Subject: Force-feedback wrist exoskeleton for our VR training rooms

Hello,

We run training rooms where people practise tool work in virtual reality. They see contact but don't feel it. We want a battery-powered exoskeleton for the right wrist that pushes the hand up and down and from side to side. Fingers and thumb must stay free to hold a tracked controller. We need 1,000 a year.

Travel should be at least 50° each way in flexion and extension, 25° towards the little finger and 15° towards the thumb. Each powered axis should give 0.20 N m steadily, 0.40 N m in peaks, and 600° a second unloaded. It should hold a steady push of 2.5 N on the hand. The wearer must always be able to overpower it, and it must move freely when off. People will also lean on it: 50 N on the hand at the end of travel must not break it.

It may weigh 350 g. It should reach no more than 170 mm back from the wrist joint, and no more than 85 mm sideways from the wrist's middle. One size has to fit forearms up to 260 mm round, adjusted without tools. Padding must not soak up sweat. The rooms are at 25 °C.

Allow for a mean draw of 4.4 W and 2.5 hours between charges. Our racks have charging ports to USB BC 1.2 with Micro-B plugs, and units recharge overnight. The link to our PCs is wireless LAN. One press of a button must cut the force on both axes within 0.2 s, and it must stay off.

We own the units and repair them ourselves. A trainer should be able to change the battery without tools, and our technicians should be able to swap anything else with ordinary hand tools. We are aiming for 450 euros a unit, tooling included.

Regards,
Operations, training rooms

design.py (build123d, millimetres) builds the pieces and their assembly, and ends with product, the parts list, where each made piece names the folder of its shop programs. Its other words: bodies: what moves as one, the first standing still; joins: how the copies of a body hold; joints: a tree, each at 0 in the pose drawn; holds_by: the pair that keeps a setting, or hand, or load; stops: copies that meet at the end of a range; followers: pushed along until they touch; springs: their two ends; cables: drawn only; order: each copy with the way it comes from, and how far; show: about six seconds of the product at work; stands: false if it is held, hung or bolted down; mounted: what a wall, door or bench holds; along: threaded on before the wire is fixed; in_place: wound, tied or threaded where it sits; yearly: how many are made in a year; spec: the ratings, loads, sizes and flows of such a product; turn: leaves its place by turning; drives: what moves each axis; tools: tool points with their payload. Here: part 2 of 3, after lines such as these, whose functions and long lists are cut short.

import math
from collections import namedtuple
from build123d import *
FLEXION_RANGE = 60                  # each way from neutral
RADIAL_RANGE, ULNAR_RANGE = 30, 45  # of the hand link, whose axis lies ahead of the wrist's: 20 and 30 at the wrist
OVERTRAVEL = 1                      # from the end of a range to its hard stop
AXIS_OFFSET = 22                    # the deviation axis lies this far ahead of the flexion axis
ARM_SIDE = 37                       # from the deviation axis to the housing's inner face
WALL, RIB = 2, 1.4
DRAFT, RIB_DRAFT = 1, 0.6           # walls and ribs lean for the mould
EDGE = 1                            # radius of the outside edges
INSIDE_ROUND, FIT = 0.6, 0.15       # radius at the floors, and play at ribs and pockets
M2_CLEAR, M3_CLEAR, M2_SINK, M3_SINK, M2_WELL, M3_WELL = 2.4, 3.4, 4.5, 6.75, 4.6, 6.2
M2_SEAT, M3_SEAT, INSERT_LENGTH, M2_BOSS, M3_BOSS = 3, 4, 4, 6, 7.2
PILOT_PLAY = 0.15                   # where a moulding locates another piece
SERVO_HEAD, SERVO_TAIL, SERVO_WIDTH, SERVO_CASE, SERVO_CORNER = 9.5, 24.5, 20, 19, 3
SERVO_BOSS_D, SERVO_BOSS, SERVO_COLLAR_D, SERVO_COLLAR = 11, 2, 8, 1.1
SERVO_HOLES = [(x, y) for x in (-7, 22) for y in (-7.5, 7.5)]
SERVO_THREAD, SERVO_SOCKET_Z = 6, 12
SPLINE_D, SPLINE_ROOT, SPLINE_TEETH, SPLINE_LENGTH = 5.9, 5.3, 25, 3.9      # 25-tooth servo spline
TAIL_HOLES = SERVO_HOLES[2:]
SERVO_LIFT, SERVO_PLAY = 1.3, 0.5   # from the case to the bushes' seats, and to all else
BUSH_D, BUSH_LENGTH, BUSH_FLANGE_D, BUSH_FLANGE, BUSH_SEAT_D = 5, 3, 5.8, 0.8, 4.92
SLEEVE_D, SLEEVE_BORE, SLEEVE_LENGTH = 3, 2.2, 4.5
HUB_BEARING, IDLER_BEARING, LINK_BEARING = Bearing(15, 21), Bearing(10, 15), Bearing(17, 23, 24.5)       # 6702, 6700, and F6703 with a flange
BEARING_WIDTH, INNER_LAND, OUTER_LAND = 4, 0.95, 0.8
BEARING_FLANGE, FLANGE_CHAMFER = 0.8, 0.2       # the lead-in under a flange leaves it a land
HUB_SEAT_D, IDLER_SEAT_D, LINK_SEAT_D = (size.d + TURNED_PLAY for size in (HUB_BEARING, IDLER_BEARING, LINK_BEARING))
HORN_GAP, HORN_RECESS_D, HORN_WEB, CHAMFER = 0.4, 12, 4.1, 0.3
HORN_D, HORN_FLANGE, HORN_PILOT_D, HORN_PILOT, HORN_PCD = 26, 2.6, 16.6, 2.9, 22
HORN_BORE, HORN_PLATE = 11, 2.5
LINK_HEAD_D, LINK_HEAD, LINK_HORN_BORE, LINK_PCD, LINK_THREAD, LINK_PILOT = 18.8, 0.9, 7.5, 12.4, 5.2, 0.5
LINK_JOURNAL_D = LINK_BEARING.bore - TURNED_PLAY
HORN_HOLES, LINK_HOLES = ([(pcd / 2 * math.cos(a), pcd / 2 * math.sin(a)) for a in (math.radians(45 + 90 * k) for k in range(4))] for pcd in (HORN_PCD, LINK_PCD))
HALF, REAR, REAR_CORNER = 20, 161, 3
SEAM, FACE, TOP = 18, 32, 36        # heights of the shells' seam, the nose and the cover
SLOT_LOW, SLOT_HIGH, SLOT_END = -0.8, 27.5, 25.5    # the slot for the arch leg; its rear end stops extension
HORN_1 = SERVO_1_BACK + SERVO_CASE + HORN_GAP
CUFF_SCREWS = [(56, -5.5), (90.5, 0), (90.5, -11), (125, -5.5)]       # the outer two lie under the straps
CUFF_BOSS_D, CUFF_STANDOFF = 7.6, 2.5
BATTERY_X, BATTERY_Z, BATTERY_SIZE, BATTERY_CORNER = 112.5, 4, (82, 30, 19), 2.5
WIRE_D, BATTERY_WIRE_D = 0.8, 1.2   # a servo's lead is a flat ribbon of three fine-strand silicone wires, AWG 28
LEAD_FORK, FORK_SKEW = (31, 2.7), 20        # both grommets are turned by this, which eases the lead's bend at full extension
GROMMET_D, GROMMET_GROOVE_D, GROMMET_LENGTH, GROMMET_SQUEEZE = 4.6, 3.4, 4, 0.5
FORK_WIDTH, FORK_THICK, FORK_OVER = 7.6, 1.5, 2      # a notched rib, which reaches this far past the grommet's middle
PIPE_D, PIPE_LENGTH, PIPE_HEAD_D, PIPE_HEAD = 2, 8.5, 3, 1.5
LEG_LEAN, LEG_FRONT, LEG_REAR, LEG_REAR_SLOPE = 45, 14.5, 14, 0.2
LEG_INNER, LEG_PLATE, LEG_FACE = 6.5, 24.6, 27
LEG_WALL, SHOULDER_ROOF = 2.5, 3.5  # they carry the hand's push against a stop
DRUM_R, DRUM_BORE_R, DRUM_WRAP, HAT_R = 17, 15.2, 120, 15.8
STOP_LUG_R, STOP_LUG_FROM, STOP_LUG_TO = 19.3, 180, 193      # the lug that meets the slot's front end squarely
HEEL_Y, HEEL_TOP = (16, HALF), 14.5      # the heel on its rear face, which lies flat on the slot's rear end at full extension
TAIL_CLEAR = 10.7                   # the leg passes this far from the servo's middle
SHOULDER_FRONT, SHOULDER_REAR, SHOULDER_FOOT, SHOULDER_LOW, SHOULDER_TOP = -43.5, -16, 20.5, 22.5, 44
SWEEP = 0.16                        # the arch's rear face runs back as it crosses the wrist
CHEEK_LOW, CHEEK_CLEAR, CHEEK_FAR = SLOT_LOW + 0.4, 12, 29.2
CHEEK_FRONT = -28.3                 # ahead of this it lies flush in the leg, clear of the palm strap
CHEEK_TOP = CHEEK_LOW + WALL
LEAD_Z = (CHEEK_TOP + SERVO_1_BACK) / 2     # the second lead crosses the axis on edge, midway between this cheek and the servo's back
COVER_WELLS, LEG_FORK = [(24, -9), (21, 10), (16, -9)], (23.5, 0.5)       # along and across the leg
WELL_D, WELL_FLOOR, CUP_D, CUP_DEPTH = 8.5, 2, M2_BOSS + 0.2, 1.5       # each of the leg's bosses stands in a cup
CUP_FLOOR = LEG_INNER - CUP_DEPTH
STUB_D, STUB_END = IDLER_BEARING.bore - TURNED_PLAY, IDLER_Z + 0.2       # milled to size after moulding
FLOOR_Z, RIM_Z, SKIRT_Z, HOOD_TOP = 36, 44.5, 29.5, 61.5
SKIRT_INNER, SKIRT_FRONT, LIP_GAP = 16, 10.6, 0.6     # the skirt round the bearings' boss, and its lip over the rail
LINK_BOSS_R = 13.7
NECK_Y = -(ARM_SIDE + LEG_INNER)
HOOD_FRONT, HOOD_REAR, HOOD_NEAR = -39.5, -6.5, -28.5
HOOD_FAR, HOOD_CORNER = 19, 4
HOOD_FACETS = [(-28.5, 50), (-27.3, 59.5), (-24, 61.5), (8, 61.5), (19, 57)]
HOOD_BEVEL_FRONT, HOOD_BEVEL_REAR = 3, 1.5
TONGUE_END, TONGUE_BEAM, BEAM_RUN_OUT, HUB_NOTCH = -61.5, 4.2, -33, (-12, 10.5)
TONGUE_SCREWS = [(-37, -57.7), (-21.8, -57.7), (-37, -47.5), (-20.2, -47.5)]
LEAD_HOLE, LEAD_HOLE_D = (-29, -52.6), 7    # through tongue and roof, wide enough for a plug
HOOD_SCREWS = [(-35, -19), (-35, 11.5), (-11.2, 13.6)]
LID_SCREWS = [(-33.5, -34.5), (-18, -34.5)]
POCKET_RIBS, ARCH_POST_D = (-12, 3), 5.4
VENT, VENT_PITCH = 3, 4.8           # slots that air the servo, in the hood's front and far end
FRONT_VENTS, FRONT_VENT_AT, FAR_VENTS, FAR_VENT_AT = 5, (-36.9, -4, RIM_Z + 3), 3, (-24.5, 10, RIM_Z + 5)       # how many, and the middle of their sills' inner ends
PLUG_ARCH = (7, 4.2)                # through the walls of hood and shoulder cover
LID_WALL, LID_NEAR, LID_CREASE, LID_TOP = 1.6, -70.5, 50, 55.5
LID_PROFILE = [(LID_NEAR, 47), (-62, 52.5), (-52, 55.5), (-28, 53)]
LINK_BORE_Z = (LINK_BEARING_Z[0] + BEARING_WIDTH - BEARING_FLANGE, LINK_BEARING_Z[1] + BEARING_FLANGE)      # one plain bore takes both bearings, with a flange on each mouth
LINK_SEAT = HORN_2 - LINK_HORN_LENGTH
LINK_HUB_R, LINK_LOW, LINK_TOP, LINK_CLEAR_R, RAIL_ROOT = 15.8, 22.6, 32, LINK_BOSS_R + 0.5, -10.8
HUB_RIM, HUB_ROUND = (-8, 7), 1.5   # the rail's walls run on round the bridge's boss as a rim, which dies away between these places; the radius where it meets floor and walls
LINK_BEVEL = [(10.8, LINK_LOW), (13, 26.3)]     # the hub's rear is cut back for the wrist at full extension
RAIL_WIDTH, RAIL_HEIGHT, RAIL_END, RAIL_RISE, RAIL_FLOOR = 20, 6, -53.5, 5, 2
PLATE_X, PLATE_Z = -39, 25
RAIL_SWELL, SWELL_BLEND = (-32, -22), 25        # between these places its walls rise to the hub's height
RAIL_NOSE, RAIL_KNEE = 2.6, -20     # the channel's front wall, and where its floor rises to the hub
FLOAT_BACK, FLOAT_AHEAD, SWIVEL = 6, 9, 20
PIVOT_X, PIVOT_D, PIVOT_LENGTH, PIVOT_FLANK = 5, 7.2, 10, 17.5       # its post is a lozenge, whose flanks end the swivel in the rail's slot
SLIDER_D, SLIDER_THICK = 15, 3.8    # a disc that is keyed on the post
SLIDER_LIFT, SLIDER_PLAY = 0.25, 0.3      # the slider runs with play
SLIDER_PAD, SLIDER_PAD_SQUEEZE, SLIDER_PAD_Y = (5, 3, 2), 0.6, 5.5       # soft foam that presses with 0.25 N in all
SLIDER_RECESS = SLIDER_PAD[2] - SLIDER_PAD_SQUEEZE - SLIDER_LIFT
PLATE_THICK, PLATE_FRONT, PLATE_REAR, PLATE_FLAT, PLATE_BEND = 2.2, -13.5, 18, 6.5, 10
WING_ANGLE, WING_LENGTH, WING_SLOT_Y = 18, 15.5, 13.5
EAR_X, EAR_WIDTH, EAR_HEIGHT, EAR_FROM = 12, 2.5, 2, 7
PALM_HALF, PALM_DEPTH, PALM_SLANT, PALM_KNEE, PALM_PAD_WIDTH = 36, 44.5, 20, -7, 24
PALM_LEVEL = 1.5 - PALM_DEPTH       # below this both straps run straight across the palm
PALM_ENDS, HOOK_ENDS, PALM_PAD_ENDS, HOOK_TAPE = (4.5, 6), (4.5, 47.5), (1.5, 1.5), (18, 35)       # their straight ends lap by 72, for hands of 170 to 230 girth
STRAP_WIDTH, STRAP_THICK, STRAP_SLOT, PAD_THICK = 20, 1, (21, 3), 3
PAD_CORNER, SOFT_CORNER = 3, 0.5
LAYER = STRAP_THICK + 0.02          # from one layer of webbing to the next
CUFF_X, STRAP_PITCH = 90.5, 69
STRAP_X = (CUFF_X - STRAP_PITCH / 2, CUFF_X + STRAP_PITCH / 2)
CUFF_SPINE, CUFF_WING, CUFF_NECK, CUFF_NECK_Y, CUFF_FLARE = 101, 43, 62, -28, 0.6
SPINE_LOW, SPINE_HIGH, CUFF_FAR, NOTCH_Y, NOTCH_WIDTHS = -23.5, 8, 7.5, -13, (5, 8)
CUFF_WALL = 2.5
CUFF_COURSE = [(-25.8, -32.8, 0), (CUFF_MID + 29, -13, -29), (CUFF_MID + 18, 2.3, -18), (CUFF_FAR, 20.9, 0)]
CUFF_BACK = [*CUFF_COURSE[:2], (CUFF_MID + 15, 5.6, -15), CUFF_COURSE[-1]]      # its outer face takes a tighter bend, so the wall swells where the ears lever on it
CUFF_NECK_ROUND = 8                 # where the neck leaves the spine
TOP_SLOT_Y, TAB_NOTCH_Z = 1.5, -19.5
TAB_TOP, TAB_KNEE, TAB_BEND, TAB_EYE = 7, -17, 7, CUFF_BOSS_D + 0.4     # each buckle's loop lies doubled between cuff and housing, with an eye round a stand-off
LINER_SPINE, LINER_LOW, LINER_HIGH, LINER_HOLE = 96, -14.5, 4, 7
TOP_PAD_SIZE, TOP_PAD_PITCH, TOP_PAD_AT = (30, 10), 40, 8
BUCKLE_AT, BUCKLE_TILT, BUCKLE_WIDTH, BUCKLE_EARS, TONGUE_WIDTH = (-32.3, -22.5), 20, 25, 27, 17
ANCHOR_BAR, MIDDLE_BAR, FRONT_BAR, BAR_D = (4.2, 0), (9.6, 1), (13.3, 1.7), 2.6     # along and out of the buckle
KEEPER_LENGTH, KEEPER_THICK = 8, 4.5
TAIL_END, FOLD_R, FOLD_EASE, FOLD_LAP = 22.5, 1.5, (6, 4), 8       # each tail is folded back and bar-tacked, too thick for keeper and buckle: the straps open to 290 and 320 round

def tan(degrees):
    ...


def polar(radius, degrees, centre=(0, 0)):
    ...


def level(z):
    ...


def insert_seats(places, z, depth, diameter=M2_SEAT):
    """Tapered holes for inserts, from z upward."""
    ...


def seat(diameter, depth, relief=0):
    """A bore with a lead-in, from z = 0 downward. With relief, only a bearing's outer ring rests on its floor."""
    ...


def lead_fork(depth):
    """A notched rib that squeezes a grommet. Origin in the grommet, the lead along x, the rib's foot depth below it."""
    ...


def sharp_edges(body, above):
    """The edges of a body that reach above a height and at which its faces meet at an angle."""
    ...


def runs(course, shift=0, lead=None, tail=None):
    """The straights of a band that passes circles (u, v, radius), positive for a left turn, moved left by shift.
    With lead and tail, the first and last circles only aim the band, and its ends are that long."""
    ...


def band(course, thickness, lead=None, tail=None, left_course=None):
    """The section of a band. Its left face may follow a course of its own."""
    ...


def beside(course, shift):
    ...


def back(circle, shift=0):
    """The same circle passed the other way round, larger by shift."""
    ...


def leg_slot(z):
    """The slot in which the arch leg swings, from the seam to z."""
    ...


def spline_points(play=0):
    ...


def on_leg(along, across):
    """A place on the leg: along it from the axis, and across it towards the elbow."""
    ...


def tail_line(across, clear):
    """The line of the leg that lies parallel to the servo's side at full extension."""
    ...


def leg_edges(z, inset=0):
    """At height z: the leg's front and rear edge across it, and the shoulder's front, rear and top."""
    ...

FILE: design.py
def leg_outline(z, inset=0):
    front, rear, left, right, top = leg_edges(z, inset)
    meet = lambda across, x: (x, (across - x * math.cos(math.radians(LEG_LEAN))) / math.sin(math.radians(LEG_LEAN)))
    clear = TAIL_CLEAR + inset - (LEG_PLATE - z) * tan(DRAFT)
    root = [tail_line(0, clear), tail_line(rear, clear)] if inset else [on_leg(0, rear)]
    with BuildSketch(level(z)) as outline:
        Polygon(on_leg(0, front), *root, meet(rear, right), (right, top), (left, top), meet(front, left), align=None)
    return outline.sketch


def shoulder_outline(z, inset=0):
    _, _, left, right, top = leg_edges(z, inset)
    rise = max(z - LEG_FACE, 0) / (FACE - LEG_FACE)
    low = SHOULDER_FOOT + rise * (SHOULDER_LOW - SHOULDER_FOOT) + inset - (FACE - z) * tan(DRAFT)
    with BuildSketch(level(z)) as outline:
        Polygon((left, low), (right, low), (right, top), (left, top), align=None)
        fillet(outline.vertices().group_by(Axis.Y)[0], 5.5 - 1.5 * rise - inset)
    return outline.sketch


def leg_room(spare=0):
    """The hollow of leg, drum and shoulder, larger all round by spare."""
    wall, ceiling = LEG_WALL - spare, LEG_PLATE + spare
    with BuildPart() as room:
        loft([leg_outline(z, wall) for z in (LEG_INNER - 1, ceiling)], ruled=True)
        loft([shoulder_outline(z, wall + 0.3) for z in (ceiling - 1, FACE - WALL + spare)], ruled=True)
        with BuildSketch(level(ceiling)):
            Circle(DRUM_BORE_R + spare)
        extrude(amount=LEG_INNER - 1 - ceiling, taper=-DRAFT)
        with Locations((0, 0, HORN_1 + HORN_FLANGE + spare / 2)):
            Cylinder(HORN_D / 2 + FIT + spare, 2 * HORN_FLANGE, align=(Align.CENTER, Align.CENTER, Align.MAX))
    return room.part


def open_sector(clear):
    """The sector of the drum that stays open for the servo's tail."""
    with BuildSketch() as sector:
        Polygon((0, 0), polar(30, 90 + LEG_LEAN + DRUM_WRAP), (35, -29), tail_line(35, clear), tail_line(0, clear), align=None)
    return sector.sketch


def drum_opening():
    with BuildPart() as opening:
        extrude(open_sector(TAIL_CLEAR).moved(Pos(0, 0, LEG_PLATE)), LEG_INNER - 1 - LEG_PLATE, taper=-DRAFT)
    return opening.part


def tongue_seat(y):
    """Height of the shoulder's ceiling, to which the bridge's tongue is screwed."""
    return leg_edges(-y - ARM_SIDE, LEG_WALL)[4]


def heel_bar():
    """The bar from which the leg's heel is cut, as it lies in the housing at the extension stop."""
    with BuildPart() as bar:
        with BuildSketch(level(LEG_INNER)):
            with Locations((SLOT_END, sum(HEEL_Y) / 2)):
                Rectangle(10, HEEL_Y[1] - HEEL_Y[0])
        extrude(amount=HEEL_TOP - LEG_INNER, taper=DRAFT)
    return bar.part


AT_STOP = Rot(0, 0, FLEXION_RANGE + OVERTRAVEL)     # the housing as the leg sees it at the extension stop
LEG_GROMMET = Pos(*on_leg(*LEG_FORK), LEAD_Z) * Rot(0, 0, 90 + LEG_LEAN - FORK_SKEW)
WELLS = [on_leg(*place) for place in COVER_WELLS]


def make_arch_leg():
    hat_top = HORN_1 + HORN_FLANGE + HORN_PLATE
    with BuildPart() as leg:
        loft([leg_outline(z) for z in (LEG_INNER, LEG_FACE)], ruled=True)
        fillet(leg.faces().sort_by(Axis.Z)[-1].edges().filter_by(Axis((0, 0, 0), on_leg(1, 0))), EDGE)
        with Locations((0, 0, LEG_INNER)):
            Cone(DRUM_R + (LEG_FACE - LEG_INNER) * tan(DRAFT), DRUM_R, LEG_FACE - LEG_INNER, align=(Align.CENTER, Align.CENTER, Align.MIN))
        with Locations((0, 0, LEG_FACE)):
            Cylinder(HAT_R, hat_top - LEG_FACE, align=(Align.CENTER, Align.CENTER, Align.MIN))
        with BuildPart() as shoulder:
            loft([shoulder_outline(z) for z in (LEG_FACE - WALL, LEG_FACE, FACE)], ruled=True)
            fillet(shoulder.faces().sort_by(Axis.Z)[-1].edges().sort_by(Axis.Y)[:-1], EDGE)
        with BuildSketch(level(LEG_FACE - EDGE - 0.2)):     # stop lug
            Polygon(polar(DRUM_BORE_R, STOP_LUG_TO), polar(DRUM_BORE_R, STOP_LUG_FROM), polar(STOP_LUG_R, STOP_LUG_FROM), polar(STOP_LUG_R, STOP_LUG_TO), align=None)
        extrude(amount=LEG_INNER - LEG_FACE + EDGE + 0.2, taper=-DRAFT)
        add(AT_STOP * (heel_bar() & leg_slot(SLOT_LOW)))
        add([leg_room(), drum_opening()], mode=Mode.SUBTRACT)
        with BuildPart():                       # bosses for the cable cover, each tied to the nearest wall
            with BuildSketch(level(LEG_INNER)):
                with Locations([on_leg(along, across + math.copysign(4.5, across)) for along, across in COVER_WELLS]):
                    Rectangle(8, WALL, rotation=LEG_LEAN)
            extrude(amount=LEG_PLATE + 1 - LEG_INNER, taper=-RIB_DRAFT)
            loft([leg_outline(z, 1) for z in (LEG_INNER, LEG_PLATE + 1)], ruled=True, mode=Mode.INTERSECT)
            with BuildSketch(level(CUP_FLOOR)):
                with Locations(WELLS):
                    Circle(M2_BOSS / 2)
            extrude(amount=LEG_PLATE + 1 - CUP_FLOOR, taper=-RIB_DRAFT)
        add(insert_seats(WELLS, CUP_FLOOR, LEG_PLATE - CUP_FLOOR), mode=Mode.SUBTRACT)
        with Locations((0, 0, hat_top)):
            Hole(HORN_PILOT_D / 2 + 0.1, HORN_PLATE)
            with Locations(HORN_HOLES):
                CounterSinkHole(M2_CLEAR / 2, M2_SINK / 2, HORN_PLATE, 90)
        with Locations([Plane((x, SHOULDER_TOP, -y - ARM_SIDE), z_dir=(0, 1, 0)) for x, y in TONGUE_SCREWS]):
            CounterBoreHole(M3_CLEAR / 2, M3_WELL / 2, 0.01, SHOULDER_ROOF + 1)
        with Locations(Plane((LEAD_HOLE[0], SHOULDER_TOP, -LEAD_HOLE[1] - ARM_SIDE), z_dir=(0, 1, 0))):
            Hole(LEAD_HOLE_D / 2, SHOULDER_ROOF + 1)
    return leg.part


def cheek_body(inset=0):
    """The cable cover's bulk, from the leg's rim down, or with inset the room in it."""
    depth, rim = LEG_INNER - CHEEK_LOW - inset, DRUM_R + (LEG_FACE - LEG_INNER) * tan(DRAFT) - inset
    with BuildPart() as body:
        with BuildSketch(level(LEG_INNER)):
            add(leg_outline(LEG_INNER, inset).moved(Pos(0, 0, -LEG_INNER)))
            add(open_sector(CHEEK_CLEAR + inset), mode=Mode.SUBTRACT)
            with Locations((CHEEK_FRONT + inset, CHEEK_FAR - inset)):
                Rectangle(60, 60, align=(Align.MIN, Align.MAX), mode=Mode.INTERSECT)
        extrude(amount=-depth, taper=DRAFT)
        with Locations((0, 0, LEG_INNER - depth)):
            Cone(rim - depth * tan(DRAFT), rim, depth, align=(Align.CENTER, Align.CENTER, Align.MIN), rotation=(0, 0, 90 + LEG_LEAN))
    return body.part


def cheek_opening(floor):
    with BuildPart() as opening:
        extrude(open_sector(CHEEK_CLEAR + 2 * WALL).moved(Pos(0, 0, LEG_INNER)), floor - LEG_INNER, taper=DRAFT)
        with Locations((0, 0, LEG_INNER)):
            Cylinder(HALF + 1, 2 * LEG_INNER, mode=Mode.INTERSECT)
    return opening.part


def make_cable_cover():
    with BuildPart() as cover:
        add(cheek_body())
        fillet(cover.faces().sort_by(Axis.Z)[0].edges(), EDGE)
        add(cheek_body(WALL), mode=Mode.SUBTRACT)
        add(cheek_opening(CHEEK_TOP), mode=Mode.SUBTRACT)
        with BuildSketch(level(LEG_INNER)):
            with Locations(WELLS):
                Circle(WELL_D / 2)
        extrude(amount=CHEEK_LOW + 1 - LEG_INNER, taper=-DRAFT)
        with BuildSketch(level(LEG_INNER)):     # the two front cups join the walls
            (far, across), _, (near, _) = COVER_WELLS
            Polygon(on_leg(near, across + 3), on_leg(near, 1 - LEG_FRONT), on_leg(far + 1, 1 - LEG_FRONT), (CHEEK_FRONT + 1, WELLS[0][1] + 2), on_leg(far, across + 3), align=None)
        extrude(amount=CHEEK_LOW + 1 - LEG_INNER, taper=-DRAFT)
        with BuildSketch(level(LEG_INNER)):     # the flap that closes the leg's front corner
            add(leg_outline(LEG_INNER, LEG_WALL + FIT).moved(Pos(0, 0, -LEG_INNER)))
            with Locations((CHEEK_FRONT + RIB, CHEEK_FAR)):
                Rectangle(60, 60, align=(Align.MAX, Align.MAX), mode=Mode.INTERSECT)
        extrude(amount=WALL, taper=2 * DRAFT)
        with BuildSketch(Plane(LEG_GROMMET).offset(-GROMMET_D / 2 - 0.1)):      # a pocket lets the grommet stand in line with the lead
            Rectangle(GROMMET_LENGTH + 1, GROMMET_D)
        extrude(amount=WALL, taper=-5 * DRAFT, mode=Mode.SUBTRACT)
        add(LEG_GROMMET * lead_fork(LEAD_Z - CHEEK_LOW - 1))
        with BuildSketch(Plane.XZ):             # the stub, whose shoulder bears on the idler's inner ring
            stub, shoulder = STUB_D / 2, IDLER_BEARING.bore / 2 + OUTER_LAND
            Polygon((stub - WALL, STUB_END), (stub - CHAMFER, STUB_END), (stub, STUB_END + CHAMFER), (stub, SLOT_LOW), (shoulder, SLOT_LOW), (shoulder, CHEEK_LOW), (stub - WALL - 0.1, CHEEK_LOW), align=None)
        revolve(axis=Axis.Z)
        with Locations([(x, y, LEG_INNER) for x, y in WELLS]):
            add(seat(CUP_D, CUP_DEPTH), mode=Mode.SUBTRACT)
        with Locations([Plane((x, y, CHEEK_LOW), z_dir=(0, 0, -1)) for x, y in WELLS]):
            CounterBoreHole(M2_CLEAR / 2, M2_WELL / 2, CUP_FLOOR - WELL_FLOOR - CHEEK_LOW, LEG_INNER)
    return cover.part


def arch_rear(y):
    return min(SHOULDER_REAR + (y + ARM_SIDE + LEG_FACE) * SWEEP, HOOD_REAR)


def arch_outline(near, inset=0):
    """The bridge seen from above at its rim, from y = near to the far end."""
    knee = (HOOD_REAR - SHOULDER_REAR) / SWEEP - ARM_SIDE - LEG_FACE
    neck_front = leg_edges(LEG_INNER)[2]
    front = [(HOOD_FRONT, HOOD_NEAR)]
    if near < HOOD_NEAR:
        front.append((neck_front + (near - NECK_Y) * (HOOD_FRONT - neck_front) / (HOOD_NEAR - NECK_Y), near))
    with BuildSketch() as outline:
        Polygon((arch_rear(near), near), (HOOD_REAR, knee), (HOOD_REAR, HOOD_FAR), (HOOD_FRONT, HOOD_FAR), *front, align=None)
        if inset:
            offset(amount=-inset, kind=Kind.INTERSECTION)
        fillet(outline.vertices().group_by(Axis.Y)[-1], HOOD_CORNER - inset)
    return outline.sketch


def neck_end():
    """What is cut from the bridge where it meets the leg."""
    with BuildPart() as cut:
        with BuildSketch(Plane.YZ):
            Polygon((TONGUE_END - 5, SKIRT_Z - 1), (NECK_Y + 0.15, SKIRT_Z - 1), (NECK_Y, FLOOR_Z), (NECK_Y + 0.2, RIM_Z + 1), (TONGUE_END - 5, RIM_Z + 1), align=None)
        extrude(amount=50, both=True)
    return cut.part


def hood_posts():
    """The posts for the hood's screws, each tied to the nearest wall; the rear one fills its corner."""
    (x, y), rear, far = HOOD_SCREWS[2], HOOD_REAR - 1.3, HOOD_FAR - 1.3
    with BuildSketch() as posts:
        with Locations(HOOD_SCREWS):
            Circle(ARCH_POST_D / 2)
        with Locations([(HOOD_FRONT + 2.6, y) for _, y in HOOD_SCREWS[:2]]):
            Rectangle(2.6, 4)
        Polygon((x, y - WALL), (rear, y - WALL), (rear, far - WALL), (rear - WALL, far), (x - WALL, far), (x - WALL, y), align=None)
    return posts.sketch


def rail_side(ahead, side):
    """A place on the side of the hand link's rail at its stop, that far ahead of the deviation axis."""
    angle = (ULNAR_RANGE if side > 0 else RADIAL_RANGE) + OVERTRAVEL
    return (-AXIS_OFFSET - ahead, side * (ahead * tan(angle) + (RAIL_WIDTH / 2 - 0.1) / math.cos(math.radians(angle))))


def tongue_edges(y):
    return leg_edges(-y - ARM_SIDE, LEG_WALL + 0.3)[2:4]


def tongue_beams():
    """The bridge's side walls run on as two beams into the leg's shoulder. The front one tapers from the wall's bend."""
    (front_end, rear_end), (front, rear), wall_y = tongue_edges(TONGUE_END), tongue_edges(NECK_Y + 1), NECK_Y + 1
    with BuildSketch() as beams:
        Polygon((front_end, TONGUE_END), (front_end + TONGUE_BEAM, TONGUE_END), (front + TONGUE_BEAM, wall_y), (HOOD_FRONT + WALL, HOOD_NEAR), (HOOD_FRONT + WALL / 2, HOOD_NEAR),
                (front - 1.2, wall_y), (front, wall_y), align=None)
        Polygon((rear_end - TONGUE_BEAM, TONGUE_END), (rear_end, TONGUE_END), (rear, wall_y), (rear + 1.6, wall_y), (arch_rear(BEAM_RUN_OUT) - 1.4, BEAM_RUN_OUT), (rear - TONGUE_BEAM, wall_y), align=None)
    return beams.sketch


def tongue_bosses():
    with BuildSketch() as bosses:
        with Locations(TONGUE_SCREWS):
            Circle(M3_BOSS / 2)
        with Locations([(x, NECK_Y - 1) for x, _ in TONGUE_SCREWS[2:]]):
            Rectangle(M3_BOSS - 1.2, 4.4)
    return bosses.sketch

def make_arch_bridge():
    floor_top, stop_x = FLOOR_Z + WALL, -AXIS_OFFSET - SKIRT_FRONT
    with BuildPart() as bridge:
        extrude(arch_outline(NECK_Y - 2 * WALL).moved(Pos(0, 0, RIM_Z)), SKIRT_Z - RIM_Z, taper=DRAFT)
        with BuildPart(mode=Mode.SUBTRACT) as tray:
            extrude(arch_outline(NECK_Y, WALL).moved(Pos(0, 0, RIM_Z)), floor_top - RIM_Z, taper=DRAFT)
            fillet(tray.faces().sort_by(Axis.Z)[0].edges(), INSIDE_ROUND)
        with BuildSketch(level(SKIRT_Z)):       # the underside is hollow between the side walls and the skirt round the hub
            add(arch_outline(NECK_Y, WALL))
            with Locations((0, SKIRT_INNER)):
                Rectangle(100, 10, align=(Align.CENTER, Align.MIN), mode=Mode.SUBTRACT)
            with Locations((stop_x, -SKIRT_INNER)):
                Rectangle(40, WALL, align=(Align.MIN, Align.MAX), mode=Mode.SUBTRACT)
            with Locations((-AXIS_OFFSET, HUB_NOTCH[0])):
                Rectangle(AXIS_OFFSET, HUB_NOTCH[1] - HUB_NOTCH[0], align=(Align.MIN, Align.MIN))
        extrude(amount=FLOOR_Z - SKIRT_Z, taper=DRAFT, mode=Mode.SUBTRACT)
        with BuildSketch(level(SKIRT_Z)):       # the rail swings under a lip, between two stop faces
            Polygon(rail_side(25, -1), rail_side(0, -1), rail_side(0, 1), rail_side(25, 1), align=None)
        extrude(amount=LINK_TOP + LIP_GAP - SKIRT_Z, taper=DRAFT, mode=Mode.SUBTRACT)
        add(neck_end(), mode=Mode.SUBTRACT)
        with BuildSketch(level(FLOOR_Z)):       # the boss for the hand link's two bearings
            with Locations((-AXIS_OFFSET, 0)):
                Circle(LINK_BOSS_R)
        extrude(amount=LINK_BORE_Z[1] - FLOOR_Z, taper=DRAFT)
        with BuildSketch(level(FLOOR_Z)):       # the tongue that enters the leg's shoulder
            Polygon(*((x, TONGUE_END) for x in tongue_edges(TONGUE_END)), *((x, NECK_Y + 1) for x in reversed(tongue_edges(NECK_Y + 1))), align=None)
        extrude(amount=WALL)
        with BuildPart():
            for outline, foot in ((tongue_beams(), SKIRT_Z), (tongue_bosses(), FLOOR_Z - WALL - 0.4)):
                extrude(outline.moved(Pos(0, 0, floor_top)), RIM_Z - floor_top, taper=RIB_DRAFT)
                extrude(outline.moved(Pos(0, 0, FLOOR_Z)), foot - FLOOR_Z, taper=RIB_DRAFT)
            with BuildSketch(Plane.YZ):
                Polygon((TONGUE_END - 1, SKIRT_Z), (HOOD_NEAR, SKIRT_Z), (HOOD_NEAR, RIM_Z), (NECK_Y + 0.6, RIM_Z), (NECK_Y + 0.5, tongue_seat(NECK_Y + 0.5)),
                        (TONGUE_END - 1, tongue_seat(TONGUE_END - 1)), align=None)
            extrude(amount=50, both=True, mode=Mode.INTERSECT)
        with BuildSketch(level(floor_top)):     # posts for hood and shoulder cover
            add(hood_posts())
            with Locations(LID_SCREWS):
                Circle(ARCH_POST_D / 2)
        extrude(amount=RIM_Z - floor_top, taper=RIB_DRAFT)
        with BuildPart():                       # ribs that stiffen the floor round the bearings and locate the hood
            with BuildSketch(level(floor_top)):
                with Locations([(-AXIS_OFFSET, y) for y in POCKET_RIBS]):
                    Rectangle(40, RIB)
                with Locations((-AXIS_OFFSET, HOOD_FAR - 5)):
                    Rectangle(RIB, 12)
                add(arch_outline(HOOD_NEAR, WALL / 2), mode=Mode.INTERSECT)
                with Locations((-AXIS_OFFSET, (SERVO_HEAD - SERVO_TAIL) / 2)):
                    Rectangle(SERVO_WIDTH + 2 * SERVO_PLAY, SERVO_HEAD + SERVO_TAIL + 2 * SERVO_PLAY, mode=Mode.SUBTRACT)
                with Locations((-AXIS_OFFSET, 0)):
                    Circle(LINK_BEARING.flange_d / 2 + SERVO_PLAY, mode=Mode.SUBTRACT)
            extrude(amount=RIM_Z + 2 - floor_top, taper=RIB_DRAFT)
            with BuildSketch(level(RIM_Z)):
                add(arch_outline(HOOD_NEAR, -1))
                add(arch_outline(HOOD_NEAR, WALL + FIT), mode=Mode.SUBTRACT)
            extrude(amount=3, mode=Mode.SUBTRACT)
        with BuildSketch(level(FLOOR_Z)):
            with Locations(LEAD_HOLE):
                Circle(LEAD_HOLE_D / 2)
            with Locations(HOOD_SCREWS + LID_SCREWS):
                Circle(M2_CLEAR / 2)
        extrude(amount=RIM_Z - FLOOR_Z, mode=Mode.SUBTRACT)
        with BuildSketch(Plane.XZ.shift_origin((-AXIS_OFFSET, 0, 0))):      # the bearings' bore, with a recess for the upper one's flange
            (top, foot), bore, recess, mouth = LINK_BORE_Z, LINK_SEAT_D / 2, LINK_BEARING.flange_d / 2 + FIT, FLANGE_CHAMFER
            Polygon((0, floor_top), (0, foot), (bore + mouth, foot), (bore, foot + mouth), (bore, top - mouth), (bore + mouth, top), (recess, top), (recess, floor_top), align=None)
        revolve(axis=Axis((-AXIS_OFFSET, 0, 0), (0, 0, 1)), mode=Mode.SUBTRACT)
        with Locations([(-AXIS_OFFSET + y, -x, floor_top) for x, y in TAIL_HOLES]):
            Cylinder(BUSH_FLANGE_D / 2 + 0.1, 1, align=(Align.CENTER, Align.CENTER, Align.MIN), mode=Mode.SUBTRACT)
            add(seat(BUSH_SEAT_D, WALL), mode=Mode.SUBTRACT)
        with Locations([Location((x, y, tongue_seat(y) + 0.05), (180, 0, 0)) for x, y in TONGUE_SCREWS]):
            add(insert_seats([(0, 0)], 0, INSERT_LENGTH + 1.6, M3_SEAT), mode=Mode.SUBTRACT)
    return bridge.part


def hood_body(inset=0):
    with BuildPart() as body:
        extrude(arch_outline(HOOD_NEAR, inset).moved(Pos(0, 0, RIM_Z)), HOOD_TOP - RIM_Z + 1, taper=1.5 * DRAFT)
        with BuildSketch(Plane.YZ):
            Polygon((HOOD_NEAR - 4, RIM_Z - 5), (HOOD_FAR + 4, RIM_Z - 5), *reversed(HOOD_FACETS), align=None)
            if inset:
                offset(amount=-inset, kind=Kind.INTERSECTION)
        extrude(amount=50, both=True, mode=Mode.INTERSECT)
        with BuildSketch(Plane.XZ):
            Polygon((HOOD_FRONT - 10, HOOD_TOP - HOOD_BEVEL_FRONT - 10), (HOOD_FRONT - 10, RIM_Z - 5), (HOOD_REAR + 10, RIM_Z - 5), (HOOD_REAR + 10, HOOD_TOP - HOOD_BEVEL_REAR - 10),
                    (HOOD_REAR - HOOD_BEVEL_REAR - 2, HOOD_TOP + 2), (HOOD_FRONT + HOOD_BEVEL_FRONT + 2, HOOD_TOP + 2), align=None)
            if inset:
                offset(amount=-inset, kind=Kind.INTERSECTION)
        extrude(amount=50, both=True, mode=Mode.INTERSECT)
    return body.part


def plug_arch():
    with BuildPart() as arch:
        with BuildSketch(level(RIM_Z)):
            with Locations((-AXIS_OFFSET, HOOD_NEAR)):
                Rectangle(PLUG_ARCH[0], 2 * WALL + 1)
        extrude(amount=PLUG_ARCH[1], taper=2 * DRAFT)
    return arch.part


def hood_vents():
    """Open upward through the front bevel and the far facet, so that the mould needs no slide."""
    with BuildPart() as vents:
        for at, outward, count in ((FRONT_VENT_AT, (-1, 0, 0), FRONT_VENTS), (FAR_VENT_AT, (0, 1, 0), FAR_VENTS)):
            with BuildSketch(Plane(at, x_dir=outward)):
                with GridLocations(0, VENT_PITCH, 1, count):
                    Rectangle(10, VENT, align=(Align.MIN, Align.CENTER))
            extrude(amount=HOOD_TOP + 1 - at[2], taper=-DRAFT)
    return vents.part


def make_servo_hood():
    with BuildPart() as hood:
        add(hood_body())
        fillet(sharp_edges(hood.part, RIM_Z), EDGE)
        with BuildPart(mode=Mode.SUBTRACT) as room:
            add(hood_body(WALL))
            fillet(sharp_edges(room.part, RIM_Z), EDGE)
        with BuildPart():
            with BuildSketch(level(RIM_Z)):
                add(hood_posts())
            extrude(amount=HOOD_TOP - RIM_Z, taper=-RIB_DRAFT)
            add(hood_body(0.6), mode=Mode.INTERSECT)
        add([insert_seats(HOOD_SCREWS[:1], RIM_Z, 14.5), insert_seats(HOOD_SCREWS[1:], RIM_Z, 12), plug_arch(), hood_vents()], mode=Mode.SUBTRACT)
    return hood.part


def lid_outline(z, front_in, rear_in, inset):
    far, near = HOOD_NEAR - FIT - (z - RIM_Z) * tan(DRAFT), LID_NEAR + (z - RIM_Z) * tan(DRAFT)
    neck_front = leg_edges(LEG_INNER)[2]
    with BuildSketch(level(z)) as outline:
        Polygon((neck_front + front_in + 0.4, near), (arch_rear(near) - rear_in - 1, near), (arch_rear(far) - 3 * rear_in / 2, far),
                (HOOD_FRONT + front_in, far), (neck_front + front_in, NECK_Y), align=None)
        if inset:
            offset(amount=-inset, kind=Kind.INTERSECTION)
        fillet(outline.vertices().sort_by(Axis.Y)[:2], 3 - inset)
    return outline.sketch


def lid_body(inset=0):
    with BuildPart() as body:
        loft([lid_outline(z, front_in, rear_in, inset) for z, front_in, rear_in in ((RIM_Z, 0, 0), (LID_CREASE, 0.2, 0.3), (LID_TOP + 0.5, 2.4, 3))], ruled=True)
        with BuildSketch(Plane.YZ) as side:
            (y0, z0), (y1, z1) = LID_PROFILE[:2]
            toe = (2 * y0 - y1, 2 * z0 - z1)
            Polygon((toe[0], FLOOR_Z), (HOOD_NEAR + 5, FLOOR_Z), (HOOD_NEAR + 5, LID_PROFILE[-1][1]), *reversed(LID_PROFILE[1:-1]), toe, align=None)
            if inset:
                offset(amount=-inset, kind=Kind.INTERSECTION)
            fillet(side.vertices().filter_by_position(Axis.X, y0 + 3, NECK_Y), 14 - inset)
        extrude(amount=50, both=True, mode=Mode.INTERSECT)
    return body.part


def make_shoulder_cover():
    with BuildPart() as lid:
        add(lid_body())
        fillet(sharp_edges(lid.part, RIM_Z + 1), EDGE)
        add(lid_body(LID_WALL), mode=Mode.SUBTRACT)
        with BuildPart():
            with BuildSketch(level(RIM_Z)):
                with Locations(LID_SCREWS):
                    Circle(ARCH_POST_D / 2)
            extrude(amount=LID_TOP - RIM_Z, taper=-RIB_DRAFT)
            add(lid_body(LID_WALL / 2), mode=Mode.INTERSECT)
        add([insert_seats(LID_SCREWS, RIM_Z, 7.5), plug_arch()], mode=Mode.SUBTRACT)
    return lid.part


# ================================================================ Hand
RAIL = Pos(PLATE_X, 0, PLATE_Z) * Rot(0, RAIL_RISE, 0)


def on_rail(x, height=0):
    """Side view: a place on the rising rail, that far above its underside."""
    return (x, PLATE_Z + (PLATE_X - x) * tan(RAIL_RISE) + height)


def link_underside():
    """Side view: the link's underside, rising along the rail, flat at the hub and bevelled behind it."""
    return [on_rail(RAIL_END - 1), (PLATE_X + (PLATE_Z - LINK_LOW) / tan(RAIL_RISE), LINK_LOW), *LINK_BEVEL]


def pivot_outline(play=0):
    """The hand plate's post: round where it turns in the rail's slot, with four flanks that run out to its ends."""
    half = (PIVOT_D + play) / 2 / math.cos(math.radians(PIVOT_FLANK))
    with BuildSketch() as outline:
        Polygon((half / tan(PIVOT_FLANK), 0), (0, half), (-half / tan(PIVOT_FLANK), 0), (0, -half), align=None)
        fillet(outline.vertices().filter_by_position(Axis.X, -1, 1), (PIVOT_D + play) / 2)
        Circle((PIVOT_LENGTH + play) / 2, mode=Mode.INTERSECT)
    return outline.sketch


def make_hand_link():
    channel_front = RAIL_END + RAIL_NOSE
    with BuildPart() as link:
        with BuildSketch(level(LINK_LOW)) as plan:
            with Locations((RAIL_END / 2, 0)):
                RectangleRounded(-RAIL_END, RAIL_WIDTH, 3)
            Circle(LINK_HUB_R)
            fillet(plan.vertices().filter_by_position(Axis.X, -LINK_HUB_R, RAIL_ROOT), HUB_ROUND)
        extrude(amount=LINK_TOP - LINK_LOW, taper=DRAFT)
        with BuildSketch(Plane.XZ) as side:
            Polygon(*link_underside(), (LINK_BEVEL[1][0] - 0.1, LINK_SEAT), (HUB_RIM[1], LINK_SEAT), (HUB_RIM[0], LINK_TOP), (RAIL_SWELL[1], LINK_TOP),
                    on_rail(RAIL_SWELL[0], RAIL_HEIGHT), on_rail(RAIL_END + 4, RAIL_HEIGHT), on_rail(RAIL_END - 1, 1.5), align=None)
            fillet(side.vertices().filter_by_position(Axis.X, RAIL_SWELL[0] - 1, RAIL_SWELL[0] + 1), SWELL_BLEND)
        extrude(amount=2 * LINK_HUB_R, both=True, mode=Mode.INTERSECT)
        with BuildPart(mode=Mode.SUBTRACT) as bowl:     # the hub is a bowl round the bridge's boss
            with BuildSketch(level(LINK_SEAT)):
                Circle(LINK_CLEAR_R)
            extrude(amount=FLOOR_Z - LINK_SEAT, taper=-RIB_DRAFT)
            fillet(bowl.edges().group_by(Axis.Z)[0], HUB_ROUND)
        with BuildSketch(level(LINK_SEAT)):     # a rim that centres it on the horn and faces the lower bearing's inner ring
            Circle(LINK_HEAD_D / 2)
            Circle((LINK_JOURNAL_D + PILOT_PLAY) / 2, mode=Mode.SUBTRACT)
        extrude(amount=LINK_PILOT)
        with BuildPart(mode=Mode.SUBTRACT):     # the channel for the slider
            with BuildSketch(level(LINK_LOW)):
                with Locations((channel_front / 2, 0)):
                    RectangleRounded(-channel_front, SLIDER_D + SLIDER_PLAY, 3)
            extrude(amount=LINK_TOP - LINK_LOW + 1, taper=-DRAFT)
            with BuildSketch(level(LINK_LOW)):
                Circle(LINK_CLEAR_R + WALL)
            extrude(amount=FLOOR_Z - LINK_LOW, taper=DRAFT, mode=Mode.SUBTRACT)
            with BuildSketch(Plane.XZ):
                Polygon(on_rail(RAIL_END, RAIL_FLOOR), on_rail(RAIL_KNEE, RAIL_FLOOR), (RAIL_ROOT, LINK_SEAT), (RAIL_ROOT, FLOOR_Z), (RAIL_END, FLOOR_Z), align=None)
            extrude(amount=RAIL_WIDTH, both=True, mode=Mode.INTERSECT)
        with BuildSketch(level(LINK_LOW - 1)):  # the slot for the hand plate's post
            with Locations((PLATE_X + PIVOT_X + (FLOAT_BACK - FLOAT_AHEAD) / 2 + 0.1, 0)):
                RectangleRounded(PIVOT_LENGTH + FLOAT_BACK + FLOAT_AHEAD + 0.15, PIVOT_D + SLIDER_PLAY, 2)
        extrude(amount=FLOOR_Z - LINK_LOW, mode=Mode.SUBTRACT)
        with Locations(level(LINK_LOW).reverse()):
            with Locations(LINK_HOLES):
                CounterSinkHole(M2_CLEAR / 2, M2_SINK / 2, LINK_SEAT - LINK_LOW, 90)
    return link.part


def slider_recesses():
    """For the two pads, and the key's pocket."""
    with BuildPart() as recesses:
        with BuildSketch():
            Rectangle(SLIDER_PAD[0] + 0.4, SLIDER_D + 2)
        extrude(amount=SLIDER_RECESS, taper=2 * DRAFT)
        extrude(pivot_outline(PILOT_PLAY), SLIDER_RECESS)
    return recesses.part


def make_slider():
    with BuildPart() as slider:
        with BuildSketch():
            Circle(SLIDER_D / 2)
        extrude(amount=SLIDER_THICK, taper=DRAFT)
        with Locations((0, 0, SLIDER_THICK)):
            CounterSinkHole(M3_CLEAR / 2, M3_SINK / 2, SLIDER_THICK, 90)
        add(slider_recesses(), mode=Mode.SUBTRACT)
    return slider.part


def make_slider_pad():
    """It only keeps the loose hand plate from rattling; the slider's four lands take the hand's pull."""
    with BuildPart() as pad:
        with BuildSketch():
            RectangleRounded(*SLIDER_PAD[:2], SOFT_CORNER)
        extrude(amount=SLIDER_PAD[2])
    return pad.part


PLATE_BEND_Z = -0.05 - PLATE_THICK / 2 - PLATE_BEND
SLIDER_Z = RAIL_FLOOR + SLIDER_LIFT
PIVOT_TOP = SLIDER_Z + SLIDER_RECESS


def on_wing(side, along, out=0, radius=0):
    """A circle on the hand plate's wing: along it from the bend, and out of its middle."""
    y, z = polar(along, -WING_ANGLE, polar(PLATE_BEND + out, 90 - WING_ANGLE, (PLATE_FLAT, PLATE_BEND_Z)))
    return (side * y, z, radius)


def plate_course(length=WING_LENGTH):
    return [on_wing(-1, length), (-PLATE_FLAT, PLATE_BEND_Z, -PLATE_BEND), (PLATE_FLAT, PLATE_BEND_Z, -PLATE_BEND), on_wing(1, length)]


def make_hand_plate():
    tip = on_wing(1, WING_LENGTH)[0]
    with BuildPart() as plate:
        extrude(Plane.YZ * band(plate_course(WING_LENGTH + 2), PLATE_THICK), PLATE_REAR + 1, both=True)
        with BuildSketch(level(-2 * PLATE_BEND)):
            with Locations(((PLATE_FRONT + PLATE_REAR) / 2, 0)):
                RectangleRounded(PLATE_REAR - PLATE_FRONT, 2 * tip, 3)
            with Locations([(0, s * WING_SLOT_Y) for s in (-1, 1)]):
                RectangleRounded(*STRAP_SLOT, 0.6, mode=Mode.SUBTRACT)
        extrude(amount=3 * PLATE_BEND, mode=Mode.INTERSECT)
        for side in (-1, 1):                    # ears that keep the strap in place
            y, z, _ = on_wing(side, (EAR_FROM + WING_LENGTH - 2) / 2, PLATE_THICK / 2 - 0.2)
            with BuildSketch(Plane(Location((0, y, z), (-side * WING_ANGLE, 0, 0)))):
                with Locations([(s * EAR_X, 0) for s in (-1, 1)]):
                    SlotOverall(WING_LENGTH - 2 - EAR_FROM, EAR_WIDTH, rotation=90)
            extrude(amount=EAR_HEIGHT + 0.2, taper=WING_ANGLE + 3)
        extrude(pivot_outline().moved(Pos(PIVOT_X, 0, -1)), 1 + PIVOT_TOP)
        chamfer(plate.faces().sort_by(Axis.Z)[-1].edges(), CHAMFER)
        with Locations(Location((PIVOT_X, 0, PIVOT_TOP), (180, 0, 0))):
            add(insert_seats([(0, 0)], 0, INSERT_LENGTH + 0.4, M3_SEAT), mode=Mode.SUBTRACT)
    return plate.part


HAND_PAD_COURSE = beside(plate_course(2), -(PLATE_THICK + PAD_THICK) / 2)
HAND_PAD_SPAN = (PLATE_FRONT + 1, PLATE_REAR - 1)


def make_hand_pad():
    with BuildPart() as pad:
        extrude(Plane.YZ.offset(HAND_PAD_SPAN[0]) * band(HAND_PAD_COURSE, PAD_THICK), HAND_PAD_SPAN[1] - HAND_PAD_SPAN[0])
    return pad.part


def palm_courses():
    """The palm strap, sewn round the near wing; the hook strap, sewn round the far one and laid over it under the palm; and the pad inside them."""
    wrap = PLATE_THICK / 2 + 0.15 + STRAP_THICK / 2
    upper = lambda side, more=0: (side * (PALM_HALF - 14), 18.5 - PALM_DEPTH, 14 + more)
    lower = lambda side, more=0: (side * (PALM_HALF - 12), 12 - PALM_DEPTH, 12 + more)
    bar = lambda side: on_wing(side, 7.2, 0, wrap)
    tip = lambda side: on_wing(side, WING_LENGTH - 0.5, wrap - 6, 6)
    near = [back(lower(-1), -LAYER), back(upper(-1), -LAYER), bar(-1), tip(-1), upper(-1), lower(-1), lower(1), upper(1)]
    far = [lower(1, LAYER), upper(1, LAYER), back(bar(1)), back(tip(1)), *(back(arc, 2 * LAYER) for arc in (upper(1), lower(1), lower(-1)))]
    return near, far, [upper(-1, -LAYER), lower(-1, -LAYER), lower(1, -LAYER), upper(1, -LAYER)]


PALM_COURSE, HOOK_COURSE, PALM_PAD_COURSE = palm_courses()


def palm_shift(y, z, side):
    """A band slants forward below the wing on its own side, to pass between thumb and forefinger, and is straight from the palm on."""
    return min((max(z, PALM_LEVEL) if y * side > 0 else PALM_LEVEL) - PALM_KNEE, 0) * tan(PALM_SLANT)


def palm_band(course, ends, width, side):
    with BuildPart() as strap:
        extrude(Plane.YZ * band(course, STRAP_THICK, *ends), PALM_DEPTH, both=True)
        with BuildPart(mode=Mode.INTERSECT):
            for y, heights in ((side, (PLATE_BEND, PALM_KNEE, PALM_LEVEL, -2 * PALM_DEPTH)), (-side, (PLATE_BEND, -2 * PALM_DEPTH))):
                with BuildSketch(Plane.XZ):
                    Polygon(*((palm_shift(y, z, side) - width / 2, z) for z in heights), *((palm_shift(y, z, side) + width / 2, z) for z in reversed(heights)), align=None)
                extrude(amount=2 * PALM_HALF, dir=(0, y, 0))
    return strap.part


def make_palm_strap():
    return palm_band(PALM_COURSE, PALM_ENDS, STRAP_WIDTH, -1)


def make_hook_strap():
    return palm_band(HOOK_COURSE, HOOK_ENDS, STRAP_WIDTH, 1)


def make_palm_pad():
    return palm_band(PALM_PAD_COURSE, PALM_PAD_ENDS, PALM_PAD_WIDTH, -1)


def make_hook_tape():
    with BuildPart() as tape:
        with BuildSketch():
            RectangleRounded(*HOOK_TAPE, PAD_CORNER)
        extrude(amount=STRAP_THICK)
    return tape.part


# ================================================================ Cuff
def cuff_half_length(y):
    return CUFF_NECK / 2 + (y - CUFF_NECK_Y) * CUFF_FLARE


def stepped_outline(spine, wing, neck, low, high):
    """Seen from the thumb side: a long spine between a lower wing and an upper neck."""
    half = [(wing / 2, -40), (wing / 2, low), (spine / 2, low), (spine / 2, high), (neck / 2, high), (neck / 2, 30)]
    with BuildSketch(Plane.XZ) as outline:
        Polygon(*((CUFF_X + x, z) for x, z in half), *((CUFF_X - x, z) for x, z in reversed(half)), align=None)
        fillet([v for v in outline.vertices() if abs(abs(v.X - CUFF_X) - spine / 2) < 0.01], PAD_CORNER)
    return outline.sketch


def make_cuff():
    top_run = runs(CUFF_COURSE)[-1]
    with BuildPart() as cuff:
        extrude(Plane.YZ.offset(CUFF_X) * band(CUFF_COURSE, CUFF_WALL, left_course=CUFF_BACK), CUFF_SPINE / 2 + 5, both=True)
        with BuildPart(mode=Mode.INTERSECT):
            extrude(stepped_outline(CUFF_SPINE, CUFF_WING, CUFF_NECK - 8, SPINE_LOW, SPINE_HIGH), 2 * ARM_SIDE, both=True)
            with BuildSketch(level(SPINE_HIGH)) as plan:        # two ears that flare over the back of the forearm
                half = [(cuff_half_length(-ARM_SIDE), -ARM_SIDE), (cuff_half_length(CUFF_FAR + 0.1), CUFF_FAR + 0.1)]
                Polygon(*((CUFF_X + x, y) for x, y in half), *((CUFF_X - x, y) for x, y in reversed(half)), align=None)
                fillet(plan.vertices().group_by(Axis.Y)[-1], 2.5)
            extrude(amount=22)
        shoulders = cuff.faces().filter_by(Plane.XY).filter_by_position(Axis.Z, SPINE_HIGH - 0.01, SPINE_HIGH + 0.01)
        fillet(shoulders.edges().sort_by(lambda edge: abs(edge.center().X - CUFF_X))[:2], CUFF_NECK_ROUND)
        with BuildSketch(level(top_run.start[1] - CUFF_WALL)):
            with Locations((CUFF_X, (NOTCH_Y + CUFF_FAR + 1) / 2)):
                Trapezoid(NOTCH_WIDTHS[1], CUFF_FAR + 1 - NOTCH_Y, 86, rotation=180)
            fillet(vertices().group_by(Axis.Y)[0], NOTCH_WIDTHS[0] / 2 - 0.3)
            with Locations([(x, TOP_SLOT_Y) for x in STRAP_X]):
                RectangleRounded(*STRAP_SLOT, 0.6)
        extrude(amount=3 * CUFF_WALL, mode=Mode.SUBTRACT)
        with BuildSketch(Plane.XZ.offset(ARM_SIDE)):
            with Locations([(x, TAB_NOTCH_Z) for x in STRAP_X]):
                RectangleRounded(STRAP_SLOT[0], STRAP_WIDTH, 0.6, align=(Align.CENTER, Align.MAX))
            with Locations(CUFF_SCREWS):
                Circle(M3_CLEAR / 2)
        extrude(amount=-10, mode=Mode.SUBTRACT)
    return cuff.part


LINER_COURSE, LINER_ENDS = beside(CUFF_COURSE, -(CUFF_WALL + PAD_THICK) / 2), (1.5, 1.5)
LINER_WING, LINER_NECK = CUFF_WING - 2, CUFF_NECK - 9


def make_cuff_liner():
    with BuildPart() as liner:
        extrude(Plane.YZ.offset(CUFF_X) * band(LINER_COURSE, PAD_THICK, *LINER_ENDS), CUFF_SPINE / 2, both=True)
        extrude(stepped_outline(LINER_SPINE, LINER_WING, LINER_NECK, LINER_LOW, LINER_HIGH), 2 * ARM_SIDE, both=True, mode=Mode.INTERSECT)
        with BuildSketch(Plane.XZ.offset(ARM_SIDE)):
            with Locations(CUFF_SCREWS):
                Circle(LINER_HOLE / 2)
        extrude(amount=-10, mode=Mode.SUBTRACT)
    return liner.part


def make_top_pad():
    with BuildPart() as pad:
        with BuildSketch():
            RectangleRounded(*TOP_PAD_SIZE, PAD_CORNER)
        extrude(amount=PAD_THICK)
    return pad.part


def on_buckle(along, out, radius=0):
    return (*polar(out, 180 + BUCKLE_TILT, polar(along, BUCKLE_TILT - 90, BUCKLE_AT)), radius)


def forearm_course(far_arcs):
    """A forearm strap: sewn round the bar of the cuff's ear, round the arm, over the buckle's middle bar, back under its front bar, and along itself as a tail with a folded end."""
    wrap = BAR_D / 2 + 0.1 + STRAP_THICK / 2
    standing = MIDDLE_BAR[1] - wrap
    knee = on_buckle(15.5, standing - 4, -4)
    tail = [back(arc, LAYER) for arc in reversed(far_arcs)]
    last, (ease, radius) = runs(tail)[-1], FOLD_EASE
    outside = lambda along, out, r: (*polar(out, last.heading - 90, polar(along, last.heading, last.start)), r)
    fold = [outside(TAIL_END, FOLD_R, -FOLD_R), *(outside(along, LAYER + radius, radius) for along in (TAIL_END - ease, 0))]
    return [back(far_arcs[1], -LAYER), back(far_arcs[0], -LAYER), (TOP_SLOT_Y + 3, 20.7, -2), *far_arcs, knee, on_buckle(*MIDDLE_BAR, wrap),
            on_buckle(*FRONT_BAR, standing + LAYER - FRONT_BAR[1]), back(knee, LAYER), *tail[:-1], *fold]


FRONT_COURSE, FRONT_ENDS = forearm_course([(16, 5.5, -17), (13, -19.4, -20)]), (5, FOLD_LAP)
REAR_COURSE, REAR_ENDS = forearm_course([(20, -0.7, -22), (18, -23.4, -24), (-8, -33.48, -14)]), (3, FOLD_LAP)
# A keeper holds each tail just short of its fold, and one more lies behind the rear buckle: the strap, the tail's straight, and how far along it
KEEPERS = [(0, runs(FRONT_COURSE)[-3], 4.2), (1, runs(REAR_COURSE)[-5], 5.2), (1, runs(REAR_COURSE)[-3], 4.2)]
LOOP_R = BAR_D / 2 + 0.2 + STRAP_THICK / 2
TAB_Y = TAB_BEND - LAYER / 2 - ARM_SIDE + CUFF_STANDOFF / 2
TAB_ARCS = [(TAB_Y, z, TAB_BEND) for z in (TAB_TOP, TAB_KNEE)]
LOOP_COURSE, LOOP_ENDS = [*TAB_ARCS, on_buckle(*ANCHOR_BAR, LOOP_R), *(back(arc, -LAYER) for arc in reversed(TAB_ARCS))], (TAB_TOP - TAB_KNEE,) * 2


def webbing(course, ends):
    with BuildPart() as strap:
        extrude(Plane.YZ * band(course, STRAP_THICK, *ends), STRAP_WIDTH / 2, both=True)
    return strap.part


def make_front_strap():
    return webbing(FRONT_COURSE, FRONT_ENDS)


def make_rear_strap():
    return webbing(REAR_COURSE, REAR_ENDS)


def make_buckle_loop():
    """Folded round the buckle's bar; its two ends lap by 25 and are box-stitched round the eye."""
    with BuildPart() as loop:
        add(webbing(LOOP_COURSE, LOOP_ENDS))
        with Locations(Plane.XZ.offset(ARM_SIDE)):
            with Locations((0, CUFF_SCREWS[0][1])):
                Hole(TAB_EYE / 2, CUFF_STANDOFF)
    return loop.part


# ================================================================ Bought parts
def make_buckle():
    """A ladder lock for 20 mm webbing: along y from the cuff's lower edge, out along z."""
    (along, out), lip = FRONT_BAR, 1.05
    with BuildPart() as buckle:
        with BuildSketch(Plane.YZ):
            with BuildLine():
                Polyline((along, out - lip), (along + 3.4, out - lip), (21.8, 3.6), (21.2, 4.8), (along + 3, out + lip), (along, out + lip))
                RadiusArc((along, out + lip), (along, out - lip), -lip)
            make_face()
        extrude(amount=BUCKLE_EARS / 2, both=True)
        with BuildSketch(level(-5)):
            with Locations((0, along - 2)):
                Rectangle(BUCKLE_WIDTH, 5, align=(Align.CENTER, Align.MIN))
            with Locations((0, along + 2.6)):
                SlotOverall(BUCKLE_EARS - 0.1, 2.6)
                Ellipse(TONGUE_WIDTH / 2, 5.4)
        extrude(amount=12, mode=Mode.INTERSECT)
        with BuildSketch(Plane.YZ):
            with Locations(ANCHOR_BAR, MIDDLE_BAR):
                Circle(BAR_D / 2)
        extrude(amount=BUCKLE_WIDTH / 2 - 1, both=True)
        for side in (-1, 1):
            with BuildSketch(Plane.YZ.offset(side * STRAP_SLOT[0] / 2)) as rail:
                Polygon((2.6, -1.6), (14, -1.2), (along + 2.9, out - 0.5), (along + 2.9, out + 1.2), (8, out + 1.2), (2.6, 1.8), align=None)
                fillet(rail.vertices().group_by(Axis.X)[0], 1.2)
            extrude(amount=side * (BUCKLE_WIDTH - STRAP_SLOT[0]) / 2)
    return buckle.part


def make_keeper():
    with BuildPart() as keeper:
        with BuildSketch(Plane.XZ):
            RectangleRounded(BUCKLE_WIDTH, KEEPER_THICK, 1.2)
            Rectangle(STRAP_SLOT[0], 2 * LAYER, mode=Mode.SUBTRACT)
        extrude(amount=KEEPER_LENGTH / 2, both=True)
        with BuildSketch():
            Rectangle(STRAP_SLOT[0] - 1, 2.6)
        extrude(amount=KEEPER_THICK, mode=Mode.SUBTRACT)
    return keeper.part


def make_servo_case():
    length = SERVO_HEAD + SERVO_TAIL
    with BuildPart() as case:
        for low, high, inset in ((0, 4, 0), (4, 4.3, 0.2), (4.3, 12, 0), (12, 12.3, 0.2), (12.3, SERVO_CASE, 0)):      # bottom, middle and gear case
            with BuildSketch(level(low)):
                with Locations((length / 2 - SERVO_HEAD, 0)):
                    RectangleRounded(length - 2 * inset, SERVO_WIDTH - 2 * inset, SERVO_CORNER)
            extrude(amount=high - low)
        with Locations((0, 0, SERVO_CASE)):
            Cylinder(SERVO_BOSS_D / 2, SERVO_BOSS, align=(Align.CENTER, Align.CENTER, Align.MIN))
        with Locations((0, 0, SERVO_CASE + SERVO_BOSS)):
            Hole(SERVO_COLLAR_D / 2 + 0.03, 8)
        with Locations([(x, y, z) for x, y in SERVO_HOLES for z in (0, SERVO_CASE)]):
            Cylinder(1, 2 * SERVO_THREAD, mode=Mode.SUBTRACT)
        with BuildSketch(Plane.YZ.offset(SERVO_TAIL)):      # bus socket
            add(plug_section(GH).moved(Pos(0, SERVO_SOCKET_Z - GH[2] / 2)))
        extrude(amount=1 - GH[1], mode=Mode.SUBTRACT)
    return case.part


def make_servo_output():
    """Origin on the collar on which the horn sits."""
    with BuildPart() as output:
        Cylinder(SERVO_COLLAR_D / 2, SERVO_COLLAR + 7.97, align=(Align.CENTER, Align.CENTER, Align.MAX))
        with BuildSketch():
            Polygon(*spline_points(), align=None)
        extrude(amount=SPLINE_LENGTH)
        with Locations((0, 0, SPLINE_LENGTH)):
            Hole(1.5, 8)                        # M3
    return output.part


def make_bearing_inner(size):
    with BuildPart() as ring:
        with BuildSketch():
            Circle(size.bore / 2 + INNER_LAND)
            Circle(size.bore / 2, mode=Mode.SUBTRACT)
        extrude(amount=BEARING_WIDTH)
        chamfer(ring.edges().filter_by(GeomType.CIRCLE).group_by(SortBy.RADIUS)[0], 0.2)
    return ring.part


def make_bearing_outer(size):
    """With balls and shields; a flange lies on top."""
    shield, land, outside, edge = size.bore / 2 + INNER_LAND + 0.03, size.d / 2 - OUTER_LAND, size.d / 2, 0.2
    half = [(shield, edge), (land, edge), (land, 0), (outside - edge, 0), (outside, edge)]
    with BuildPart() as ring:
        with BuildSketch(Plane.XZ):
            Polygon(*half, *((r, BEARING_WIDTH - z) for r, z in reversed(half)), align=None)
            if size.flange_d:
                with Locations((land, BEARING_WIDTH)):
                    Rectangle(size.flange_d / 2 - land, BEARING_FLANGE, align=(Align.MIN, Align.MAX))
        revolve(axis=Axis.Z)
    return ring.part

def make_servo_bush():
    """Origin on the servo's case, z away from it."""
    with BuildPart() as bush:
        with Locations((0, 0, SERVO_LIFT)):
            Cylinder(BUSH_FLANGE_D / 2, BUSH_FLANGE, align=(Align.CENTER, Align.CENTER, Align.MAX))
            Cylinder(BUSH_D / 2, BUSH_LENGTH, align=(Align.CENTER, Align.CENTER, Align.MIN))
        Cylinder(SLEEVE_D / 2, 2 * SLEEVE_LENGTH, mode=Mode.SUBTRACT)
    return bush.part


def make_bush_sleeve():
    with BuildPart() as sleeve:
        with BuildSketch():
            Circle(SLEEVE_D / 2)
            Circle(SLEEVE_BORE / 2, mode=Mode.SUBTRACT)
        extrude(amount=SLEEVE_LENGTH)
    return sleeve.part


def make_battery():
    with BuildPart() as battery:
        with BuildSketch():
            RectangleRounded(*BATTERY_SIZE[:2], BATTERY_CORNER)
        extrude(amount=BATTERY_SIZE[2])
        fillet(battery.edges().filter_by(Axis.Z, reverse=True), 1.5)
    return battery.part


def make_grommet():
    """Origin in its middle, the flat lead on edge along x."""
    with BuildPart() as grommet:
        with BuildSketch():
            Rectangle(GROMMET_LENGTH, GROMMET_D / 2, align=(Align.CENTER, Align.MIN))
            with Locations((0, GROMMET_GROOVE_D / 2)):
                Rectangle(FORK_THICK + 0.1, GROMMET_D, align=(Align.CENTER, Align.MIN), mode=Mode.SUBTRACT)
        revolve(axis=Axis.X)
        with BuildSketch(Plane.YZ):
            SlotOverall(3 * WIRE_D, WIRE_D, rotation=90)
        extrude(amount=GROMMET_LENGTH, both=True, mode=Mode.SUBTRACT)
    return grommet.part


def make_light_pipe():
    with BuildPart() as pipe:
        Cylinder(PIPE_D / 2, PIPE_LENGTH, align=(Align.CENTER, Align.CENTER, Align.MAX))
        Cylinder(PIPE_HEAD_D / 2, PIPE_HEAD, align=(Align.CENTER, Align.CENTER, Align.MIN))
    return pipe.part


# Width, depth and height of the side-entry sockets, and how far their mouths lie from the origin
GH, PH = (7, 4, 4.2, 2.45), (9.9, 7.6, 5.5, 4.4)
PLUG_TAIL = 2.5                     # a plug stands this far out of its socket


def make_socket(size):
    """Origin on the board, mouth towards -y."""
    width, depth, height, mouth = size
    with BuildPart() as socket:
        with Locations((0, depth / 2 - mouth, height / 2)):
            Box(width, depth, height)
        with BuildSketch(Plane.XZ.offset(mouth)):
            add(plug_section(size))
        extrude(amount=1 - depth, mode=Mode.SUBTRACT)
    return socket.part


def plug_section(size, grip=0):
    width, _, height, _ = size
    with BuildSketch() as section:
        with Locations((0, height / 2)):
            Rectangle(width - 2.2 + grip, height - 1.6)
        with Locations((0, height - 0.7)):      # key
            Rectangle(1.6, 0.6)
    return section.sketch


def make_plug(size):
    _, depth, _, mouth = size
    with BuildPart() as plug:
        with BuildSketch(Plane.XZ.offset(mouth + PLUG_TAIL)):
            add(plug_section(size, 0.04))
        extrude(amount=1 - PLUG_TAIL - depth)
    return plug.part
